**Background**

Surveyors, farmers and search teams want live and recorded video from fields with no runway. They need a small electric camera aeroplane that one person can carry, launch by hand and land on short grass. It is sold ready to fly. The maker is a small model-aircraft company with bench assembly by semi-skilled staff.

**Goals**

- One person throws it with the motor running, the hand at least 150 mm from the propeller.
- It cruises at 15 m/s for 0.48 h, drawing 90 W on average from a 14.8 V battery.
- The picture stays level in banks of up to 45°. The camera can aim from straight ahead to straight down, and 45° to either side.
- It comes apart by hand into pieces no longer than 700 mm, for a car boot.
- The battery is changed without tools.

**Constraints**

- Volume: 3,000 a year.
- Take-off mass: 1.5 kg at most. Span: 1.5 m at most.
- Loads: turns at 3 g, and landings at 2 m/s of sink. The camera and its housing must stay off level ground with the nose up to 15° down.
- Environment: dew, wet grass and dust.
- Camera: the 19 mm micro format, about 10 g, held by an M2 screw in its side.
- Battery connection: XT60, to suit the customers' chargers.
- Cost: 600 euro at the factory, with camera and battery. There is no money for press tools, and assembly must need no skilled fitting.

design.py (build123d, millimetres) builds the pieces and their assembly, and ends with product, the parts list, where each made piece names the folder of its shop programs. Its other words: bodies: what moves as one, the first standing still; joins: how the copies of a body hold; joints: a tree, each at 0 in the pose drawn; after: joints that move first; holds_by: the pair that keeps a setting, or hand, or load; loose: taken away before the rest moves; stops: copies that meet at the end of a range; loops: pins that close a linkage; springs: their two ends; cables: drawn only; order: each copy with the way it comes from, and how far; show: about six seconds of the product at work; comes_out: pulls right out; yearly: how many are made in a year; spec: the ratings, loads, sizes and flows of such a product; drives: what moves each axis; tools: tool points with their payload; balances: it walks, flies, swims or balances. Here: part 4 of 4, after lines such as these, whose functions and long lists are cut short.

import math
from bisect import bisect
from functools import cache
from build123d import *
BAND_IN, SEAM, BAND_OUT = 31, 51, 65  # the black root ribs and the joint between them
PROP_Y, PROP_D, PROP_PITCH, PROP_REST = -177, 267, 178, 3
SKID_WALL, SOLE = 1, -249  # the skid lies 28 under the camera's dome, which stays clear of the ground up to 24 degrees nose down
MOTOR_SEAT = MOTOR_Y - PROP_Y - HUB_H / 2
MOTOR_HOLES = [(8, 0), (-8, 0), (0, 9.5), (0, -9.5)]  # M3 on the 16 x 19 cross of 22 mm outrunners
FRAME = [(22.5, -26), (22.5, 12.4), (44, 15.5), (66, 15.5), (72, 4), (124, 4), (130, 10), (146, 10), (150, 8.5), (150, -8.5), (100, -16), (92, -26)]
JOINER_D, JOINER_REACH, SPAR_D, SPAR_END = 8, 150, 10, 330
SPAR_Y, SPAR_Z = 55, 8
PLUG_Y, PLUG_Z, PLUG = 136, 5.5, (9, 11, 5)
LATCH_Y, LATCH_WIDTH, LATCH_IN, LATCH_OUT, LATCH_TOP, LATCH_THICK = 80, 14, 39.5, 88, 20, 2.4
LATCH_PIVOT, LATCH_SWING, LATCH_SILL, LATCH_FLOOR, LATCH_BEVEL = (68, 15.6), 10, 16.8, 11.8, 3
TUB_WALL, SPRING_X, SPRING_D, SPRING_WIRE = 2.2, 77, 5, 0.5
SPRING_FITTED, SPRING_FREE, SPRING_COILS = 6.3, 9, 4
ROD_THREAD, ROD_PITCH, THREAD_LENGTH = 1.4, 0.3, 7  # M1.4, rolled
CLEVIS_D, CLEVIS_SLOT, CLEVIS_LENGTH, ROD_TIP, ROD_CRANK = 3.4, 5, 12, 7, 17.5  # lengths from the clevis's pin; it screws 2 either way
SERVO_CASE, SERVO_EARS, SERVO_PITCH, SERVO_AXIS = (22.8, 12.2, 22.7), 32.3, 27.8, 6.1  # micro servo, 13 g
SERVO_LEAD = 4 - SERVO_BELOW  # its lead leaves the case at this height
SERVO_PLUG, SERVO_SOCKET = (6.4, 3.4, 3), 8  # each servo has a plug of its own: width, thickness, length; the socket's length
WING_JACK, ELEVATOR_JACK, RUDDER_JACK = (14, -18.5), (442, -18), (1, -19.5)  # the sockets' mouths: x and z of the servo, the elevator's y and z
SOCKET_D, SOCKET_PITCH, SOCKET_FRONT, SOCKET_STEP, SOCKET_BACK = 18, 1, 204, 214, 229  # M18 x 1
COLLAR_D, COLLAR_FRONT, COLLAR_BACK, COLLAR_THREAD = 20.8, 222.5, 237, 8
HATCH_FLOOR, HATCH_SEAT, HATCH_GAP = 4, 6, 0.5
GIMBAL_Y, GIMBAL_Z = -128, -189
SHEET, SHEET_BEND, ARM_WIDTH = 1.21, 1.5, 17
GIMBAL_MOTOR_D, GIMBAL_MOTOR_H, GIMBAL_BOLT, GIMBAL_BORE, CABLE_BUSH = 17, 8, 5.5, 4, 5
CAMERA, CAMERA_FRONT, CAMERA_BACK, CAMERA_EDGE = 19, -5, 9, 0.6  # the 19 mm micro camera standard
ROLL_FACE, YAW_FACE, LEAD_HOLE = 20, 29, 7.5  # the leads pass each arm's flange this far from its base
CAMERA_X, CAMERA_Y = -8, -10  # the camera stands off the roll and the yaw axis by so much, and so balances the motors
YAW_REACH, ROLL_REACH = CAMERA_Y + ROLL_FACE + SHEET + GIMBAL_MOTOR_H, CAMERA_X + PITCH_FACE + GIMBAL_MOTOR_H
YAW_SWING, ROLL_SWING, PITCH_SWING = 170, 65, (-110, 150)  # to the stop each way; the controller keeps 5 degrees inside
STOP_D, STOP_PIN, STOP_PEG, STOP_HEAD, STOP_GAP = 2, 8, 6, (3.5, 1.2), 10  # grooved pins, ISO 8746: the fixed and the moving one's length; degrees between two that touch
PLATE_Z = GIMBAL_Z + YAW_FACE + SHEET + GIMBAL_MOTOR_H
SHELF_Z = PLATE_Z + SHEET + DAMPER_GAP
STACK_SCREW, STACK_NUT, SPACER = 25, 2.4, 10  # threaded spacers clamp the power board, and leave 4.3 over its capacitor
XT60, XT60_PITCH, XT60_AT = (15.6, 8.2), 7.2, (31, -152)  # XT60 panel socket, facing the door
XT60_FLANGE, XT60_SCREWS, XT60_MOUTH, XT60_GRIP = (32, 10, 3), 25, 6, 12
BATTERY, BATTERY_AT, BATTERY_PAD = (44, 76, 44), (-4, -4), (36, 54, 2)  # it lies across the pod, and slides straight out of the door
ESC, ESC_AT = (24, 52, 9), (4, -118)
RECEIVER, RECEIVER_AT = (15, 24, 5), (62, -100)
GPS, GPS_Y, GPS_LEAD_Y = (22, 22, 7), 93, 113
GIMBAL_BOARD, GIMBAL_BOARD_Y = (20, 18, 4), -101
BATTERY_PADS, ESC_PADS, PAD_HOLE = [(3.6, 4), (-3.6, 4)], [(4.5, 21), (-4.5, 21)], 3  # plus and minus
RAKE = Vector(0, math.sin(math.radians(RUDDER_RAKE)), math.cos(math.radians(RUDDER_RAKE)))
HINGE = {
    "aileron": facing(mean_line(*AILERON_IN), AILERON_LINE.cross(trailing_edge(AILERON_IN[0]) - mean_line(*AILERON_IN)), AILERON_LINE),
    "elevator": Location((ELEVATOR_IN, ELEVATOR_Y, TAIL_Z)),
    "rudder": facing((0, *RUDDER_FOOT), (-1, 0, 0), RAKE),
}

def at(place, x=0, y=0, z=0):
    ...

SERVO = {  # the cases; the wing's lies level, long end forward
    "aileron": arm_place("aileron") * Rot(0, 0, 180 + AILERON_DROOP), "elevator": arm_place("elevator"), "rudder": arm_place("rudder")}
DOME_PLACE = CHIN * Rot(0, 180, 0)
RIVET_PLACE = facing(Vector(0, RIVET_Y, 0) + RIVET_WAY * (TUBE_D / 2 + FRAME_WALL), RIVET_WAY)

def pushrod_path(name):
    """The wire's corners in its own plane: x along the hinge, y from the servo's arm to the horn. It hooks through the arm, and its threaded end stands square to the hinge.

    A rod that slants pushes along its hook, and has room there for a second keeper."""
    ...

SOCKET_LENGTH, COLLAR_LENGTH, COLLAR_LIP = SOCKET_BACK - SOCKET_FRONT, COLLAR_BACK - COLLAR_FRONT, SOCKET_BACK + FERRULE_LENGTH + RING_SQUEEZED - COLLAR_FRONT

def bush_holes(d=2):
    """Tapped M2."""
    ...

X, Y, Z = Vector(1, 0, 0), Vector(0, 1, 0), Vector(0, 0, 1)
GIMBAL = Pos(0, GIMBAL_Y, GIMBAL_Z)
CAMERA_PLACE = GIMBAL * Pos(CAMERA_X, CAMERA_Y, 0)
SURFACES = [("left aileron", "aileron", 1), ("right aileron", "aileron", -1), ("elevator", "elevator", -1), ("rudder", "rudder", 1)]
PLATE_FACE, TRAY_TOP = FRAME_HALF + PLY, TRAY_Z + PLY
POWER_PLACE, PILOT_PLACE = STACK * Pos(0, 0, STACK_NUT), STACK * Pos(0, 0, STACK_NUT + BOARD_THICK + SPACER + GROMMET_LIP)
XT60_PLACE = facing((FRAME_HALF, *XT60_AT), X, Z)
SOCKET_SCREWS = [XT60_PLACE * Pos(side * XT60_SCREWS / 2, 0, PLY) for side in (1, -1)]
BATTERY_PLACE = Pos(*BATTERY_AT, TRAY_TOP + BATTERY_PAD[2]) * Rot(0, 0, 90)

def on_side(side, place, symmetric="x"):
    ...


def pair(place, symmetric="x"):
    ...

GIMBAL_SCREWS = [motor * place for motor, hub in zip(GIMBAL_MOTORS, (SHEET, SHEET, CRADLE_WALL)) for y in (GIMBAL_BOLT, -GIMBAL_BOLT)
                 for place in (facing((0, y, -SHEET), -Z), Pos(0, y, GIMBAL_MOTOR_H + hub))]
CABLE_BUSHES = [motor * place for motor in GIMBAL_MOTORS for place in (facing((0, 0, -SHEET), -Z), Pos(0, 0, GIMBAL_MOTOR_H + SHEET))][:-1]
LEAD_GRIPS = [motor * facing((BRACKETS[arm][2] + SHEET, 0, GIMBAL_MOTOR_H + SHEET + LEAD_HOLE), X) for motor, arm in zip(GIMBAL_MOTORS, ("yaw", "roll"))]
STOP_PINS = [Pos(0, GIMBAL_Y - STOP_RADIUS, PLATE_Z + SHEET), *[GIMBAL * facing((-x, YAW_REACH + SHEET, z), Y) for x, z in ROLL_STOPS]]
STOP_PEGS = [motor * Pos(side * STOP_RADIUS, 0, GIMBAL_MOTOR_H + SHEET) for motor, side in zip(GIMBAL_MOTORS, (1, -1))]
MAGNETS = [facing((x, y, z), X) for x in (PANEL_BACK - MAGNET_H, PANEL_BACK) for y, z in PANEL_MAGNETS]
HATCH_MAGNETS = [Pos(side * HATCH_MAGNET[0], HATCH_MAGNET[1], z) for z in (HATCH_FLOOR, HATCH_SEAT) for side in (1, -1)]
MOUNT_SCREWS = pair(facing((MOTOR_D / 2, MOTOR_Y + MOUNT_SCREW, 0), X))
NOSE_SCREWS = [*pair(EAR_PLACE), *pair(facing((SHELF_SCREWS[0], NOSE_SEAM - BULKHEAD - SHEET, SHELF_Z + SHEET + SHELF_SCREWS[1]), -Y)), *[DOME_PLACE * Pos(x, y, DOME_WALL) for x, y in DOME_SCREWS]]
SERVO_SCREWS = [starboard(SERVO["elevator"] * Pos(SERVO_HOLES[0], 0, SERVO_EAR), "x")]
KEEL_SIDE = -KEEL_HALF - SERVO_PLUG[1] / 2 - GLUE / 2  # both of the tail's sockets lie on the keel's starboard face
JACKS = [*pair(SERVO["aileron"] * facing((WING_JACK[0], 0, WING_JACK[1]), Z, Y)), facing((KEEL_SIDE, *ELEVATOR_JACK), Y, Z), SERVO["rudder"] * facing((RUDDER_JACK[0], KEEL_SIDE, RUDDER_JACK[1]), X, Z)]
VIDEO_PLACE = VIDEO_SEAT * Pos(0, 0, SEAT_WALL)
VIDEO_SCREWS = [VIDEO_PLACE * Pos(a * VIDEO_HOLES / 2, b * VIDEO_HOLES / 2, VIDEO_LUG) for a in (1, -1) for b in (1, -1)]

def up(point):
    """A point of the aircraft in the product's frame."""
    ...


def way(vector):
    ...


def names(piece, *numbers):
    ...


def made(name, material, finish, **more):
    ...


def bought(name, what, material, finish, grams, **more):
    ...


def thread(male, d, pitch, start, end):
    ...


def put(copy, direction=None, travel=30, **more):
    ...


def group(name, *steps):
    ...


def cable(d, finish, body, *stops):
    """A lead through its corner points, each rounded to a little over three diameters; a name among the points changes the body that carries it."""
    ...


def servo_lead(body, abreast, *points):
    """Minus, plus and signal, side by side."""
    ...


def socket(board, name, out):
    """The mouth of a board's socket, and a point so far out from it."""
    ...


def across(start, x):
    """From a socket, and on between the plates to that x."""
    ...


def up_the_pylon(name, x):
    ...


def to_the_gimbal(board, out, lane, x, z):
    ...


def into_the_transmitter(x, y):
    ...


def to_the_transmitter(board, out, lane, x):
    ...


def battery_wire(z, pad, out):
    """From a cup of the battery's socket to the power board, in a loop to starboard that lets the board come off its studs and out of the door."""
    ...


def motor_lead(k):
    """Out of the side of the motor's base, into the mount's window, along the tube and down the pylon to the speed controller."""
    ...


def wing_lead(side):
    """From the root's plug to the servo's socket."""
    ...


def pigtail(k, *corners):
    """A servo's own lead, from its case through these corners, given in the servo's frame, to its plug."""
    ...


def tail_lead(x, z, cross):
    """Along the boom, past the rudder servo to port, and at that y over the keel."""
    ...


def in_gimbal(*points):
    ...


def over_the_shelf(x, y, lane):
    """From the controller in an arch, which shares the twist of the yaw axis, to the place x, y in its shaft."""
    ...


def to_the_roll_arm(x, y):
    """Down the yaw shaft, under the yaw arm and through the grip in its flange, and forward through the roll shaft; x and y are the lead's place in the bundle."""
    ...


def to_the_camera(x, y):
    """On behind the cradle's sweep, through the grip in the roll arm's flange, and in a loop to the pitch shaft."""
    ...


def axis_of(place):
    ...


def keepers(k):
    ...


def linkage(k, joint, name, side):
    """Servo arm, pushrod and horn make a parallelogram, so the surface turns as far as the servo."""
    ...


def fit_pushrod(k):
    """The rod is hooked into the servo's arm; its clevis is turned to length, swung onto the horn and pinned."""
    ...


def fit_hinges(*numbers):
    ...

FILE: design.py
def plug_in(k, out):
    return put(f"Servo plug-{k}", path=[list(Plane(JACKS[k - 1]).z_dir * 3.5), list(out * 20)])


def wing_steps(k, hand, side):
    hinge, servo_up = on_side(side, HINGE["aileron"]), Plane(on_side(side, SERVO["aileron"])).y_dir
    return [
        group(f"{hand} rib", put(f"Wing rib {hand}-1"), put(f"Rear pin-{k}", X * -side), put(f"Root plug-{k}", X * -side), put(f"Latch spring-{k}", Z), put(f"Latch-{k}", Z), put(f"Latch pin-{k}", -Y)),
        group(f"{hand} aileron", put(f"Aileron {hand}-1"), put(f"Aileron horn {hand}-1", axis_of(hinge) * -side), *fit_hinges(3 * k - 2, 3 * k - 1, 3 * k)),
        group(f"{hand} wing", put(f"Wing {hand}-1"), put(f"Spar-{k}", -Z), put(f"@{hand} rib", X * -side, 50), put(f"Servo socket-{k}", -servo_up), put(f"Wing cover-{k}", -Z),  # the lead is laid in the open wing
              put([f"Servo case-{k}", f"Servo output-{k}", f"Servo arm-{k}"], -servo_up), plug_in(k, -servo_up), put(f"Servo cover-{k}", -servo_up), put(f"@{hand} aileron", Plane(hinge).y_dir, 50), *fit_pushrod(k)),
    ]


def fit(piece, places, *numbers):
    return [put(f"{piece}-{n}", Plane(places[n - 1]).z_dir, 8) for n in numbers]


def gimbal_motor(k):
    return [f"Gimbal stator-{k}", f"Gimbal rotor-{k}"]


RODS = ["Aileron rod-1", "Aileron rod-2", "Elevator rod-1", "Rudder rod-1"]
LINKAGES = [linkage(k, *surface) for k, surface in enumerate(SURFACES, 1)]
HANDS = [(1, "left", 1), (2, "right", -1)]
GIMBAL_AXES = [  # name, the body that carries it, a point of its axis, the axis, its range, and what meets at each end
    ("yaw", "airframe", GIMBAL, Z, (-YAW_SWING, YAW_SWING), [["Stop peg-1", "Stop pin-1"]] * 2),
    ("roll", "gimbal yaw", GIMBAL, Y, (-ROLL_SWING, ROLL_SWING), [["Stop peg-2", pin] for pin in names("Stop pin", 3, 2)]),
    ("pitch", "gimbal roll", CAMERA_PLACE, -X, PITCH_SWING, [["Cradle-1", "Roll arm-1"]] * 2)]
WHITE, BLACK = "#dfe0e3 plastic", "#25262a plastic"
MOTOR = "brushless outrunner motor 2216, 900 KV, 14.8 V 30 A, shaft M5 with knurled propeller seat"
SERVO_NAME = "hobby servo micro 13 g, metal gears, 0.18 N m, 5 V 0.8 A"
GIMBAL_MOTOR = "brushless gimbal motor 1403, hollow shaft, magnetic angle sensor, 0.012 N m, 14.8 V 0.3 A"
HINGE_POINT = "pinned nylon hinge point 2.4 x 22"
XT60_NAME = "XT60 connector, panel socket with two M2.5 inserts and sheathed lead plug, 60 A"
SERVO_JACK = "keyed wire-to-wire connector, plug and socket, 3 pins at 2, 2 A"
CLEVIS_NAME = "nylon clevis 14 long, tapped M1.4, with a push-in pin 1.2"
RIVET_NAME = "blind rivet 2.4 x 6, dome, aluminium, as set in a grip of 2.25"
FOAM_PIECES = ("Body left", "Body right", "Top hatch", "Side panel", "Wing left", "Wing right", "Aileron left", "Aileron right",
               "Fairing left", "Fairing right", "Servo lid", "Tailplane", "Fin", "Elevator", "Rudder")
PIECES = [
    *[made(name, "foam", WHITE) for name in FOAM_PIECES],
    *[made(name, "ASA", BLACK) for name in ("Nose", "Bulkhead", "Grille", "Skid", "Cradle", "Transmitter seat")],
    *[made(name, "ASA", "#3a3c43 plastic") for name in ("Centre rib left", "Centre rib right", "Wing rib left", "Wing rib right", "Aileron horn left", "Aileron horn right", "Elevator horn", "Elevator cap", "Rudder horn")],
    *[made(name, "PA6-GF30", BLACK) for name in ("Frame left", "Frame right", "Tail mount", "Propeller")],
    made("Dome", "PC", "clear"), made("Wing cover", "PET", WHITE),
    *[made(name, "plywood", "plywood") for name in ("Pylon plate", "Plate web", "Battery tray", "Aerial deck")],
    *[made(name, "aluminium 6061-T6", "black anodised") for name in ("Motor mount", "Ferrule")],
    made("Tube bush", "aluminium 6061-T6", "black anodised", threads=[thread(False, 2, 0.4, p, Vector(p) + Vector(along) * 2.2) for p, along, *_ in bush_holes()]),
    made("Boom socket", "aluminium 6061-T6", "black anodised", threads=[thread(True, SOCKET_D, SOCKET_PITCH, (0, 0, SOCKET_LENGTH), (0, 0, SOCKET_LENGTH - COLLAR_THREAD))]),
    made("Collar", "PA6-GF30", BLACK, threads=[thread(False, SOCKET_D, SOCKET_PITCH, (0, 0, 0), (0, 0, COLLAR_THREAD))]),
    *[made(name, "aluminium 5052-H32", "black anodised") for name in ("Gimbal shelf", "Gimbal plate", "Yaw arm", "Roll arm")],
    *[made(f"{name} rod", "stainless spring steel 301", "stainless steel", threads=[thread(True, ROD_THREAD, ROD_PITCH, (x, tip, 0), (x, tip - THREAD_LENGTH, 0))])
      for name in ("Aileron", "Elevator", "Rudder") for x, tip in pushrod_path(name.lower())[-1:]],
    made("Elevator joiner", "stainless spring steel 301", "stainless steel"), made("Latch spring", "stainless steel 304", "stainless steel"),
    made("Latch", "acetal (POM)", "#3a3c43 plastic"), made("Servo cover", "ABS", BLACK), made("Power board", "FR4", "green"), made("Autopilot", "FR4", "green"),
    *[bought(name, f"carbon fibre {what}", "carbon fibre", "#2c2d31 plastic", grams) for name, what, grams in (
        ("Forward tube", "tube 22 x 20, cut to 134.5 and drilled", 13.6), ("Boom", "tube 14 x 12, cut to 214 and notched", 13.5), ("Joiner", "tube 8 x 6, cut to 300", 10), ("Spar", "tube 10 x 8.1, cut to 278", 11.5),
        ("Rear pin", "rod 3 x 24", 0.3), ("Tailplane rod", "rod 2 x 350", 1.7), ("Fin rod", "rod 2.5 x 154", 1.2))],
    bought("Motor base", MOTOR, "aluminium 7075", "black anodised", 11, threads=[thread(False, 3, 0.5, (x, y, 0), (x, y, 4)) for x, y in MOTOR_HOLES]),
    bought("Motor windings", MOTOR, "copper on silicon steel", "copper", 32),
    bought("Motor bell", MOTOR, "aluminium and steel", "black anodised", 32, threads=[thread(True, 5, 0.8, (0, 0, MOTOR_SEAT + 18), (0, 0, MOTOR_SEAT + 6))]),
    bought("Servo case", SERVO_NAME, "pa6, glass-filled", "black plastic", 12), bought("Servo output", SERVO_NAME, "brass", "brass", 0.7), bought("Servo arm", SERVO_NAME, "pom", "white plastic", 0.4),
    bought("Hinge fork", HINGE_POINT, "PA6", "white plastic", 0.06), bought("Hinge tongue", HINGE_POINT, "PA6", "white plastic", 0.06),
    bought("Keeper", "brass crimp stop 3 x 2 for 1.2 wire", "brass", "brass", 0.1),
    bought("Clevis", CLEVIS_NAME, "PA6", "white plastic", 0.1, threads=[thread(False, ROD_THREAD, ROD_PITCH, (0, -CLEVIS_LENGTH, 0), (0, -CLEVIS_SLOT, 0))]),
    bought("Clevis pin", CLEVIS_NAME, "stainless steel", "stainless steel", 0.03),
    bought("Gimbal stator", GIMBAL_MOTOR, "aluminium, copper and steel", "black anodised", 4, threads=[thread(False, 2, 0.4, (0, y, 0), (0, y, 3.6)) for y in (GIMBAL_BOLT, -GIMBAL_BOLT)]),
    bought("Gimbal rotor", GIMBAL_MOTOR, "aluminium and steel", "grey anodised", 3, threads=[thread(False, 2, 0.4, (0, y, GIMBAL_MOTOR_H), (0, y, 4.75)) for y in (GIMBAL_BOLT, -GIMBAL_BOLT)]),
    bought("Camera", "4K micro camera 19 x 19 with a coaxial lead, and an attitude sensor on a lead of its own", "aluminium and glass", "black plastic", 9, threads=[thread(False, 2, 0.4, (-CAMERA / 2, 0, 0), (3.5 - CAMERA / 2, 0, 0))]),
    bought("Cable bush", "flanged nylon cable bush 5 x 4 for 1.2 sheet", "PA6", "white plastic", 0.02), bought("Lead grip", "split rubber grommet, bore 2, for a 5 hole in 1.2 sheet", "rubber", "black rubber", 0.09),
    *[bought(name, f"grooved pin {STOP_D} x {length}, round head, ISO 8746", "steel", "zinc steel", grams) for name, length, grams in (("Stop pin", STOP_PIN, 0.24), ("Stop peg", STOP_PEG, 0.19))],
    bought("Servo socket", SERVO_JACK, "PA6 and brass", "black plastic", 0.3), bought("Servo plug", SERVO_JACK, "PA6 and brass", "black plastic", 0.15),
    bought("Damper", "gimbal damping ball 10 x 9, necks 5", "silicone", "blue rubber", 0.7),
    bought("Gimbal controller", "three-axis brushless gimbal controller, 7 to 26 V, 14 W peak", "FR4", "black plastic", 4),
    bought("Battery", "lithium-ion battery pack 4S 21700, 14.8 V 4000 mAh 40 A, with protection board, thermistor and 50 A fuse", "lithium cells", "blue plastic", 300),
    bought("Battery strap", "hook-and-loop strap 12 x 220", "fabric", "black fabric", 1.5), bought("Battery pad", "self-adhesive non-slip pad 36 x 54 x 2, foam rubber", "foam", "black rubber", 0.8),
    bought("Battery socket", XT60_NAME, "PA6 and brass", "yellow plastic", 4.5, threads=[thread(False, 2.5, 0.45, (side * XT60_SCREWS / 2, 0, 0), (side * XT60_SCREWS / 2, 0, -XT60_FLANGE[2])) for side in (1, -1)]),
    bought("Battery plug", XT60_NAME, "PA6 and brass", "yellow plastic", 4),
    bought("Speed controller", "brushless speed controller 40 A, 3 to 4 cells, with brake", "FR4 and aluminium", "red plastic", 28),
    bought("Receiver", "radio control receiver 2.4 GHz with aerial, 5 V 0.1 A", "FR4", "black plastic", 4),
    bought("Video transmitter", "video transmitter 5.8 GHz with finned heat sink, aerial, serial control and overheat cut-back, 7 to 26 V 8 W, 1.5 W on standby", "aluminium", "grey anodised", 30),
    bought("GPS", "satellite receiver with patch aerial, 5 V 0.05 A", "FR4 and ceramic", "#c9b79c plastic", 8),
    bought("Root plug", "blind-mate plug, 3 pins at 2.54, 3 A", "PA6 and brass", "black plastic", 0.8), bought("Root socket", "blind-mate socket, 3 contacts at 2.54 that float by 0.5, 3 A", "PA6 and brass", "black plastic", 0.8),
    bought("Tail plug", "round keyed plug with two lugs, 6 pins, 3 A", "PA6 and brass", "black plastic", 2.2),
    bought("Tail socket", "round keyed socket with two flats, 6 contacts that float by 0.3, 3 A", "PA6 and brass", "black plastic", 1.4),
    bought("Spacer", f"hexagon spacer M3 x {SPACER}, tapped through, nylon", "PA6", "white plastic", 0.22, threads=[thread(False, 3, 0.5, (0, 0, 0), (0, 0, SPACER))]),
    bought("Grommet", "flight controller damping grommet M3, for a 4 mm hole", "silicone", "blue rubber", 0.13),
    bought("Rivet", RIVET_NAME, "aluminium AlMg3.5", "aluminium", 0.08, set=True), bought("Rivet mandrel", RIVET_NAME, "mild steel", "zinc steel", 0.1),
    *[{name: {"bought": what}} for name, what in (  # the screws of motor, mount, gimbal, stack and battery socket take thread locker
        ("Frame bolt", "ISO4762 M2.5x25"), ("Frame nut", "ISO10511 M2.5"), ("Motor screw", "ISO7380 M3x6"), ("Mount screw", "ISO7045 M2x4"), ("Propeller washer", "ISO7089 M5"), ("Propeller nut", "ISO7040 M5"),
        ("Nose screw", "TAPPING 2.2x6.5"), ("Servo screw", "TAPPING 2x8"), ("Gimbal screw", "ISO7045 M2x4"), ("Socket screw", "ISO7045 M2.5x4"), ("Transmitter screw", "TAPPING 2x8"),
        ("Stack screw", f"ISO7380 M3x{STACK_SCREW}"), ("Stack nut", "ISO4032 M3"), ("Lock nut", "ISO10511 M3"),
        ("Latch pin", "ISO2338 2x18"), ("Magnet", "MAGNET 6x2"), ("Hatch magnet", "MAGNET 3x2"), ("Collar ring", "ORING 14x1"))],
]
TAPED = {
    "Pylon plate-1": ["Receiver-1", "Speed controller-1"], "Battery tray-1": ["Battery pad-1"], "Aerial deck-1": ["GPS-1"], "Gimbal shelf-1": ["Gimbal controller-1"],
    "Fairing left-1": names("Servo case", 3, 4), "Servo lid-1": ["Servo case-4"], **{f"Wing {hand}-1": [f"Servo case-{k}"] for k, hand, _ in HANDS}, **{f"Wing cover-{k}": [f"Servo cover-{k}"] for k, *_ in HANDS},
}
GLUED = {
    "Body right-1": ["Body left-1", "Frame right-1", "Pylon plate-2", "Battery tray-1", "Centre rib right-1", "Bulkhead-1", "Skid-1", "Aerial deck-1", "Transmitter seat-1"],
    "Body left-1": ["Frame left-1", "Pylon plate-1", "Battery tray-1", "Centre rib left-1", "Bulkhead-1", "Skid-1", "Grille-1", *names("Magnet", 1, 2, 3)],
    "Frame left-1": ["Frame right-1", "Forward tube-1", "Joiner-1", "Boom socket-1", "Tail socket-1"],
    "Frame right-1": ["Forward tube-1", "Joiner-1", "Boom socket-1"],
    "Battery tray-1": ["Pylon plate-1", "Pylon plate-2"], **{web: ["Pylon plate-1", "Pylon plate-2", "Battery tray-1"] for web in names("Plate web", 1, 2)},
    "Aerial deck-1": names("Hatch magnet", 1, 2), "Side panel-1": names("Magnet", 4, 5, 6), "Top hatch-1": names("Hatch magnet", 3, 4),
    "Forward tube-1": ["Tube bush-1"], "Gimbal plate-1": ["Cable bush-1"], "Yaw arm-1": names("Cable bush", 2, 3), "Roll arm-1": names("Cable bush", 4, 5),
    "Boom-1": ["Ferrule-1", "Tail plug-1", "Tail mount-1"],
    "Tail mount-1": ["Fairing left-1", "Fairing right-1", "Tailplane-1", "Fin rod-1", *names("Servo socket", 3, 4)], "Fairing left-1": ["Fairing right-1", "Fin-1"],
    "Tailplane-1": ["Tailplane rod-1", *names("Hinge fork", 7, 8, 9, 10)], "Fin-1": ["Fin rod-1", "Fairing right-1", *names("Hinge fork", 11, 12)],
    "Elevator-1": ["Elevator cap-1", *names("Hinge tongue", 7, 8)], "Elevator-2": ["Elevator horn-1", *names("Hinge tongue", 9, 10)], "Elevator joiner-1": ["Elevator horn-1", "Elevator cap-1"],
    "Rudder-1": ["Rudder horn-1", *names("Hinge tongue", 11, 12)],
    **{copy: others for k, hand, _ in HANDS for copy, others in (
        (f"Centre rib {hand}-1", [f"Root socket-{k}", "Joiner-1"]), (f"Wing rib {hand}-1", [f"Spar-{k}", f"Rear pin-{k}", f"Root plug-{k}", f"Latch pin-{k}"]),
        (f"Wing {hand}-1", [f"Wing rib {hand}-1", f"Spar-{k}", f"Wing cover-{k}", f"Servo socket-{k}", *names("Hinge fork", 3 * k - 2, 3 * k - 1, 3 * k)]),
        (f"Aileron {hand}-1", [f"Aileron horn {hand}-1", *names("Hinge tongue", 3 * k - 2, 3 * k - 1, 3 * k)]))},
}
ASKEW = (X + Y + Z) * 0.7  # cores that lie so stay side by side round bends in every plane
ESC_X, ESC_FRONT, ESC_BACK = PLATE_FACE + ESC[2] / 2, ESC_AT[0] - ESC[1] / 2, ESC_AT[0] + ESC[1] / 2
GIMBAL_BOARD_Z = SHELF_Z + SHEET - GIMBAL_Z + GIMBAL_BOARD[2] / 2
GIMBAL_BOARD_FRONT, GIMBAL_BOARD_TOP = GIMBAL_BOARD_Y - GIMBAL_BOARD[1] / 2 - GIMBAL_Y, SHELF_Z + SHEET + GIMBAL_BOARD[2]

product = {
    "name": "Fixed-wing camera drone",
    "yearly": 3000,
    "balances": True,
    "pieces": {name: entry for piece in PIECES for name, entry in piece.items()},
    "bodies": {
        "airframe": ["Body right-1", "Body left-1"],  # with its collar unscrewed the tail comes off, and is changed as a unit; it is listed with the airframe
        "propeller": ["Motor bell-1", "Propeller-1", "Propeller washer-1", "Propeller nut-1"],
        **{body: members for k, hand, _ in HANDS for body, members in (
            (f"{hand} wing", [f"Wing {hand}-1", f"Wing rib {hand}-1", *[f"{piece}-{k}" for piece in ("Wing cover", "Spar", "Rear pin", "Root plug", "Latch pin", "Latch spring", "Servo case", "Servo socket", "Servo plug", "Servo cover")],
                              *names("Hinge fork", 3 * k - 2, 3 * k - 1, 3 * k)]),
            (f"{hand} latch", [f"Latch-{k}"]),
            (f"{hand} aileron", [f"Aileron {hand}-1", f"Aileron horn {hand}-1", *names("Hinge tongue", 3 * k - 2, 3 * k - 1, 3 * k)]))},
        "side panel": ["Side panel-1", *names("Magnet", 4, 5, 6)],
        "top hatch": ["Top hatch-1", *names("Hatch magnet", 3, 4)],
        "elevator": ["Elevator-1", "Elevator-2", "Elevator horn-1", "Elevator cap-1", "Elevator joiner-1", *names("Hinge tongue", 7, 8, 9, 10)],
        "rudder": ["Rudder-1", "Rudder horn-1", *names("Hinge tongue", 11, 12)],
        **{body: members for link in LINKAGES for body, members in link["bodies"].items()},
        "gimbal yaw": ["Gimbal rotor-1", "Yaw arm-1", "Gimbal stator-2", *names("Gimbal screw", 2, 4, 5, 7), *names("Cable bush", 2, 3), "Lead grip-1", "Stop peg-1", *names("Stop pin", 2, 3)],
        "gimbal roll": ["Gimbal rotor-2", "Roll arm-1", "Gimbal stator-3", *names("Gimbal screw", 6, 8, 9, 11), *names("Cable bush", 4, 5), "Lead grip-2", "Stop peg-2"],
        "gimbal pitch": ["Gimbal rotor-3", "Cradle-1", "Camera-1", *names("Gimbal screw", 10, 12, 13)],
    },
    "joins": [
        *[[copy, other, "glue"] for copy, others in GLUED.items() for other in others],
        *[[copy, other, "glue"] for copy, others in TAPED.items() for other in others],  # double-sided tape, which lets go for a repair
        *[[keeper, rod, "crimp"] for k, rod in enumerate(RODS, 1) for keeper in keepers(k)],
        *[[f"Clevis pin-{k}", f"Clevis-{k}", "press"] for k in range(1, len(RODS) + 1)],
        *[[damper, plate, "snap"] for damper in names("Damper", 1, 2, 3, 4) for plate in ("Gimbal shelf-1", "Gimbal plate-1")],  # their rubber heads are pulled through the holes
        *[[grommet, "Autopilot-1", "snap"] for grommet in names("Grommet", 1, 2, 3, 4)],
        *[[f"Lead grip-{k}", arm, "snap"] for k, arm in enumerate(("Yaw arm-1", "Roll arm-1"), 1)],
        *[[pin, sheet, "press"] for sheet, pins in (("Gimbal plate-1", ["Stop pin-1"]), ("Yaw arm-1", ["Stop peg-1", *names("Stop pin", 2, 3)]), ("Roll arm-1", ["Stop peg-2"])) for pin in pins],
        *[["Battery strap-1", held, "tie"] for held in ("Battery-1", "Battery tray-1")],
    ],

    "joints": [
        {"name": "propeller", "type": "hinge", "on": "airframe", "moves": "propeller", "at": up((0, PROP_Y, 0)), "axis": way(-Y)},
        *[joint for k, hand, side in HANDS for joint in (
            {"name": f"{hand} wing", "type": "slide", "on": "airframe", "moves": f"{hand} wing", "at": up((side * SEAM, SPAR_Y, SPAR_Z)), "axis": way(X * side), "range": [0, JOINER_REACH - SEAM],
             "comes_out": True, "after": {f"{hand} latch": LATCH_SWING}, "holds_by": [f"Latch-{k}", f"Centre rib {hand}-1"]},
            {"name": f"{hand} latch", "type": "hinge", "on": f"{hand} wing", "moves": f"{hand} latch", "at": up((side * LATCH_PIVOT[0], LATCH_Y, LATCH_PIVOT[1])), "axis": way(Y * side), "range": [0, LATCH_SWING]})],
        *[{"name": cover, "type": "slide", "on": "airframe", "moves": cover, "at": up(place.position), "axis": way(axis), "range": [0, 40], "loose": True, "holds_by": magnets}
          for cover, place, magnets, axis in (("side panel", MAGNETS[0], names("Magnet", 1, 4), X), ("top hatch", HATCH_MAGNETS[0], names("Hatch magnet", 1, 3), Z))],
        *[joint for link in LINKAGES for joint in link["joints"]],
        *[{"name": f"gimbal {name}", "type": "hinge", "on": on, "moves": f"gimbal {name}", "at": up(place.position), "axis": way(axis), "range": list(swing)} for name, on, place, axis, swing, _ in GIMBAL_AXES],
    ],
    "loops": [link["loop"] for link in LINKAGES],
    "stops": [stop for k, hand, _ in HANDS for stop in (
        *[{"joint": f"{hand} latch", "at": end, "between": [f"Latch-{k}", f"Wing rib {hand}-1"]} for end in (0, LATCH_SWING)],
        {"joint": f"{hand} wing", "at": 0, "between": [f"Wing rib {hand}-1", f"Centre rib {hand}-1"]})]
             + [{"joint": f"gimbal {name}", "at": end, "between": meeting} for name, *_, swing, stops in GIMBAL_AXES for end, meeting in zip(swing, stops)],
    "springs": [{"copy": f"Latch spring-{k}", "from": [f"{hand} wing", up((side * SPRING_X, LATCH_Y, LATCH_TOP - LATCH_THICK - SPRING_FITTED))],
                 "to": [f"{hand} latch", up((side * SPRING_X, LATCH_Y, LATCH_TOP - LATCH_THICK))]} for k, hand, side in HANDS],
    "drives": [
        {"joint": "propeller", "by": ["Motor base-1", "Motor bell-1"], "rated": 0.21, "peak": 0.31, "speed": 72000, "brake": False},
        *[link["drive"] for link in LINKAGES],
        *[{"joint": f"gimbal {name}", "by": gimbal_motor(k), "rated": 0.006, "peak": 0.012, "speed": 1500} for k, (name, *_) in enumerate(GIMBAL_AXES, 1)],
    ],
    "tools": [{"on": "Camera-1", "at": up(CAMERA_PLACE.position), "payload_kg": 0.01}],
    # Rails: battery 14.8 V, through the XT60 plug (the isolator) and the power board's shunt to the speed controller.
    #   Servos: 5 V 5 A (3.2 A with all four stalled) over four pairs of 1 A contacts, with a resettable fuse for each servo.
    #   Logic: 5 V 2 A from a converter of its own, backed by the servo rail through a diode, for receiver, GPS and the autopilot's 3.3 V 0.3 A. Gimbal and video: filtered 14.8 V behind a resettable fuse that holds 2.6 A.
    # Propeller motor: speed controller (40 A, sensorless, brakes by shorting the windings), three wires through pylon and forward tube; throttle lead from the autopilot.
    #   From shunt and throttle the autopilot works out the winding current, and holds it to the rated 20 A (10.6 N of static thrust), with 30 A for 10 s only above 14 m/s.
    # Servos: autopilot timer outputs; aileron leads through the root plugs, elevator and rudder through the boom's plug. Each servo is plugged in behind its own cover or window.
    # Gimbal motors with their angle sensors: gimbal controller, leads through the hollow shafts. The camera's attitude sensor: gimbal controller, by its own lead through all three shafts.
    # Camera: video transmitter, coaxial lead through all three shafts. The transmitter's fins stand in the wind; it stays on standby until the autopilot arms, and passes its record commands to the camera.
    # GPS, receiver, gimbal controller and video transmitter: the autopilot's serial ports. Stop: the radio's switch, loss of the link or the arming switch behind the side panel cuts the throttle.
    "cables": [
        *[cable(3.2, colour, "airframe", at(XT60_PLACE, z, 0, XT60_MOUTH + XT60_GRIP), (45, XT60_AT[0], XT60_AT[1] + z), (45, BATTERY_AT[1], XT60_AT[1] + z), at(BATTERY_PLACE, 0, -BATTERY[1] / 2, XT60_AT[1] + z - BATTERY_PLACE.position.Z))
          for colour, z in (("red", -XT60_PITCH / 2), ("black", XT60_PITCH / 2))],
        *[cable(3.2, colour, "airframe", *battery_wire(z, pad, out)) for colour, z, pad, out in zip(("red", "black"), (-XT60_PITCH / 2, XT60_PITCH / 2), BATTERY_PADS, (38, 33))],
        *[cable(3.2, colour, "airframe", *across([at(POWER_PLACE, *pad)], -5), (-5, ESC_BACK + 21, z), (ESC_X, ESC_BACK + 5.5, z), (ESC_X, ESC_BACK, z)) for colour, pad, z in zip(("red", "black"), ESC_PADS, (-110.3, -113.7))],
        *[cable(2.6, colour, "airframe", *motor_lead(k)) for k, colour in enumerate(("yellow", "red", "black"))],
        cable(1.4, "white", "airframe", *socket("pilot", "throttle", 12), (ESC_X + 3, ESC_BACK + 6, -108), (ESC_X + 3, ESC_BACK, -108)),
        cable(1.4, "grey", "airframe", *socket("pilot", "receiver", 22), *[(PLATE_FACE + 2.5, RECEIVER_AT[0] + RECEIVER[1] / 2 + y, RECEIVER_AT[1] + 2) for y in (7, 0)]),
        cable(1, "grey", "airframe", *socket("power", "power", 5), *socket("pilot", "power", 5)[::-1]),  # a flat lead
        cable(1.6, "red", "airframe", *to_the_transmitter("power", 6.5, -13, -5)), cable(1.4, "grey", "airframe", *to_the_transmitter("pilot", 4.8, -19, 0)),
        cable(1.4, "red", "airframe", *to_the_gimbal("power", 7, -22, 6, -113)), cable(1.4, "grey", "airframe", *to_the_gimbal("pilot", 4.8, -16, 3, -116)),
        cable(1.4, "grey", "airframe", *up_the_pylon("GPS", 5), (5, GPS_LEAD_Y - 8, -4), (0, GPS_LEAD_Y, -4), (0, GPS_LEAD_Y, HATCH_SEAT + 2.5), (0, GPS_Y + GPS[1] / 2, HATCH_SEAT + 2.5)),
        cable(1.8, "orange", "airframe", *up_the_pylon("tail", 3.2), (3.2, 124, -7), (0, 143, 0), (0, FRAME[8][0], 0)),
        *[cable(1.4, "orange", "airframe", *up_the_pylon(f"{hand} aileron", lane), (2.5 * side, 122, -9), (2.5 * side, PLUG_Y, -6), (2.5 * side, PLUG_Y, PLUG_Z), (side * (SEAM - PLUG[0]), PLUG_Y, PLUG_Z))
          for (_, hand, side), lane in zip(HANDS, (6.5, 1.4))],
        *[core for _, hand, side in HANDS for core in servo_lead(f"{hand} wing", Z, *wing_lead(side))],
        *[core for k, hand, _ in HANDS for core in servo_lead(f"{hand} wing", Z, *pigtail(k, (WING_JACK[0], 0, SERVO_LEAD)))],
        *servo_lead("airframe", ASKEW, *tail_lead(2, -3.5, 424.3), (KEEL_SIDE, 425, ELEVATOR_JACK[1]), at(JACKS[2], z=-SERVO_SOCKET)),
        *servo_lead("airframe", ASKEW, *tail_lead(0, -1.5, 422.3), (KEEL_SIDE, 422.3, -20), *[at(JACKS[3], z=-SERVO_SOCKET - run) for run in (10, 0)]),
        *servo_lead("airframe", Z, *pigtail(3, (SERVO_AXIS + 5, 0, SERVO_LEAD), (SERVO_AXIS + 8.5, -1, -3))),
        *servo_lead("airframe", X, *pigtail(4, (SERVO_AXIS + 4, KEEL_SIDE, SERVO_LEAD), (SERVO_AXIS + 4, KEEL_SIDE, RUDDER_JACK[1]))),
        cable(0.9, "black", "airframe", *in_gimbal((GIMBAL_BOARD[0] / 2, 27, GIMBAL_BOARD_Z), (27, 27, GIMBAL_BOARD_Z), (27, 0, PLATE_Z - GIMBAL_Z - 1.2), (GIMBAL_MOTOR_D / 2, 0, PLATE_Z - GIMBAL_Z - 1.2))),
        cable(0.9, "black", "airframe", *in_gimbal(*over_the_shelf(1.1, 0.8, 4), "gimbal yaw", (1.1, 0.8, YAW_FACE - 3.5), (4, 10, YAW_FACE - 3.5), (4.5, YAW_REACH - 1.2, YAW_FACE - 3.5), (4.5, YAW_REACH - 1.2, GIMBAL_MOTOR_D / 2 - 1.3))),
        cable(0.9, "black", "airframe", *in_gimbal(*over_the_shelf(0.5, 0, 2), *to_the_roll_arm(0.5, 0), (ROLL_REACH - 1.2, CAMERA_Y + ROLL_FACE - 3.4, 4.5), (ROLL_REACH - 1.2, CAMERA_Y + GIMBAL_MOTOR_D / 2 - 1.3, 4.5))),
        cable(0.9, "white", "airframe", *in_gimbal(*over_the_shelf(-0.25, 0.45, 0), *to_the_camera(-0.25, 0.45))),
        cable(0.9, "grey", "airframe", *into_the_transmitter(5, 0)[::-1], (-23, -70, -125), (-4, -78, -115), *in_gimbal((-0.25, -0.45, 74), *to_the_camera(-0.25, -0.45))),
    ],
    "order": [
        group("autopilot", put("Autopilot-1"), put(names("Grommet", 1, 2, 3, 4), -X, 8)),
        group("port plate", put("Pylon plate-1"), *[step for n in (1, 2, 3, 4) for step in (put(f"Stack screw-{n}", -X), put(f"Stack nut-{n}", X))], put("Power board-1", X), put(names("Spacer", 1, 2, 3, 4), X),
              put("@autopilot", X), put(names("Lock nut", 1, 2, 3, 4), X), put(["Receiver-1", "Speed controller-1"], X), put("Battery socket-1", -X), *fit("Socket screw", SOCKET_SCREWS, 1, 2)),
        group("core", put("Frame right-1"), put(["Forward tube-1", "Tail socket-1"], X), put("Frame left-1", X), put("Boom socket-1", Y),
              *[put([f"Rivet-{k}", f"Rivet mandrel-{k}"], Plane(place).z_dir, 10) for k, place in enumerate(pair(RIVET_PLACE), 1)],
              put("@port plate", X), put(names("Plate web", 1, 2), -X), put("Pylon plate-2", -X), put(names("Frame bolt", 1, 2, 3), X), put(names("Frame nut", 1, 2, 3), -X),
              put("Battery tray-1", -Z), put("Battery pad-1", Z, 10), put("Battery strap-1", in_place="threaded")),
        put("Body right-1"), put("@core", X, 80), put("Body left-1", X, 80), put("Joiner-1", X, 200),  # the leads are laid before frame and body are shut, and have no steps of their own
        *[step for k, hand, side in HANDS for step in (  # each socket hangs out of the body on its lead, and enters the rib from inside
            group(f"{hand} centre rib", put(f"Centre rib {hand}-1"), put(f"Root socket-{k}", X * -side)), put(f"@{hand} centre rib", X * side, 130))],
        put("Skid-1", -Z), put(["Grille-1", *names("Magnet", 1, 2, 3)], X), put("Aerial deck-1", Z), put(["GPS-1", *names("Hatch magnet", 1, 2)], Z), put("Bulkhead-1", -Y), put("Transmitter seat-1", -X),
        group("camera", put(gimbal_motor(3)), put("Cradle-1", -X), put(names("Gimbal screw", 10, 12), -X), put("Camera-1", -Y), put("Gimbal screw-13", -X)),
        group("yaw arm", put("Yaw arm-1"), *fit("Stop pin", STOP_PINS, 2, 3), *fit("Stop peg", STOP_PEGS, 1), *fit("Cable bush", CABLE_BUSHES, 2, 3), *fit("Lead grip", LEAD_GRIPS, 1)),
        group("roll arm", put("Roll arm-1"), *fit("Stop peg", STOP_PEGS, 2), *fit("Cable bush", CABLE_BUSHES, 4, 5), *fit("Lead grip", LEAD_GRIPS, 2)),
        group("gimbal", put("Gimbal plate-1"), put(["Stop pin-1", "Cable bush-1"], Z), put(gimbal_motor(1), -Z), *fit("Gimbal screw", GIMBAL_SCREWS, 1, 3), put("@yaw arm", -Z), *fit("Gimbal screw", GIMBAL_SCREWS, 2, 4),
              put(gimbal_motor(2), -Y), *fit("Gimbal screw", GIMBAL_SCREWS, 5, 7), put("@roll arm", -Y), *fit("Gimbal screw", GIMBAL_SCREWS, 6, 8),
              put("@camera", -Y, 40), *fit("Gimbal screw", GIMBAL_SCREWS, 9, 11), put(names("Damper", 1, 2, 3, 4), Z), put("Gimbal shelf-1", Z), put("Gimbal controller-1", Z)),
        put("@gimbal", -Y, 60), *fit("Nose screw", NOSE_SCREWS, 3, 4), put("Video transmitter-1", Plane(VIDEO_PLACE).z_dir), *fit("Transmitter screw", VIDEO_SCREWS, 1, 2, 3, 4),
        put("Nose-1", -Y, 120), *fit("Nose screw", NOSE_SCREWS, 1, 2),
        put("Dome-1", Plane(DOME_PLACE).z_dir, 60), *fit("Nose screw", NOSE_SCREWS, 5, 6, 7),
        group("motor", put(["Motor base-1", "Motor windings-1", "Motor bell-1"]), put("Motor mount-1", Y), put(names("Motor screw", 1, 2, 3, 4), Y)),
        put("Tube bush-1", -Y), put("@motor", -Y), *fit("Mount screw", MOUNT_SCREWS, 1, 2),
        group("tailplane", put("Tailplane-1"), put("Tailplane rod-1", -Z)),
        group("elevator", put("Elevator joiner-1"), put("Elevator horn-1", -X, 40), put("Elevator cap-1", X, 40), put("Elevator-1", X), put("Elevator-2", -X), *fit_hinges(7, 8, 9, 10)),
        group("rudder", put("Rudder-1"), put("Rudder horn-1", -RAKE), *fit_hinges(11, 12)),
        group("tail", put("Boom-1"), put("Tail plug-1", -Y), put("Ferrule-1", -Y, 80), put("Collar ring-1", Y, 160), put("Collar-1", Y, 160), put("Tail mount-1", Y, 45),
              put(names("Servo socket", 3, 4), -X), put("@tailplane", Z), put("Fairing left-1", X, 240), put("Fairing right-1", -X, 240), put("Fin rod-1", RAKE, 60),
              *[step for k in (3, 4) for step in (plug_in(k, -X), put([f"Servo case-{k}", f"Servo output-{k}", f"Servo arm-{k}"], -X, 40))], *fit("Servo screw", SERVO_SCREWS, 1), put("Servo lid-1", -X),
              put("Fin-1", RAKE, 150), put("@elevator", Y), *fit_pushrod(3), put("@rudder", Plane(HINGE["rudder"]).y_dir, 14), *fit_pushrod(4)),
        put("@tail", Y, 90),
        *[step for k, hand, side in HANDS for step in (*wing_steps(k, hand, side), put(f"@{hand} wing", X * side, 110))],
        put("Battery-1", X, 100), put("Battery plug-1", X, 50),
        group("side panel", put("Side panel-1"), put(names("Magnet", 4, 5, 6), -X)), put("@side panel", X),
        group("top hatch", put("Top hatch-1"), put(names("Hatch magnet", 3, 4), -Z)), put("@top hatch", Z),
        put("Propeller-1", -Y), put("Propeller washer-1", -Y), put("Propeller nut-1", -Y),
    ],
    "show": [
        {"move": {"propeller": 720, "left aileron": 20, "right aileron": -20, "gimbal pitch": -45}, "seconds": 1.2, "steady": True},
        {"move": {"propeller": 1800, "left aileron": -20, "right aileron": 20, "rudder": 25, "gimbal yaw": 90, "gimbal roll": 20}, "seconds": 1.4, "steady": True},
        {"move": {"propeller": 2880, "left aileron": 0, "right aileron": 0, "rudder": -25, "elevator": 30, "gimbal yaw": -90, "gimbal roll": -20}, "seconds": 1.4, "steady": True},
        {"move": {"propeller": 3960, "rudder": 0, "elevator": -30, "gimbal yaw": 0, "gimbal roll": 0, "gimbal pitch": -90}, "seconds": 1.2, "steady": True},
        {"move": {"propeller": 4680, "elevator": 0, "gimbal pitch": 0}, "seconds": 1, "steady": True},
    ],
    "spec": {"size": [1300, 788, 436], "grams": 1170, "volts": 14.8, "watts": 90, "run_hours": 0.48,
             "loads": [*[{"on": f"Spar-{k}", "newtons": 20, "way": way(Z), "at": up((side * 300, SPAR_Y, SPAR_Z))} for k, _, side in HANDS],  # lift in a turn of 3 g
                       {"on": "Motor bell-1", "newtons": 15, "way": way(-Y), "at": up((0, PROP_Y, 0))},  # the most thrust that the motor gives
                       {"on": "Skid-1", "newtons": 270, "way": way(Z), "at": up((0, -55, SOLE - SKID_WALL))}]},  # a landing at 2 m/s of sink
}
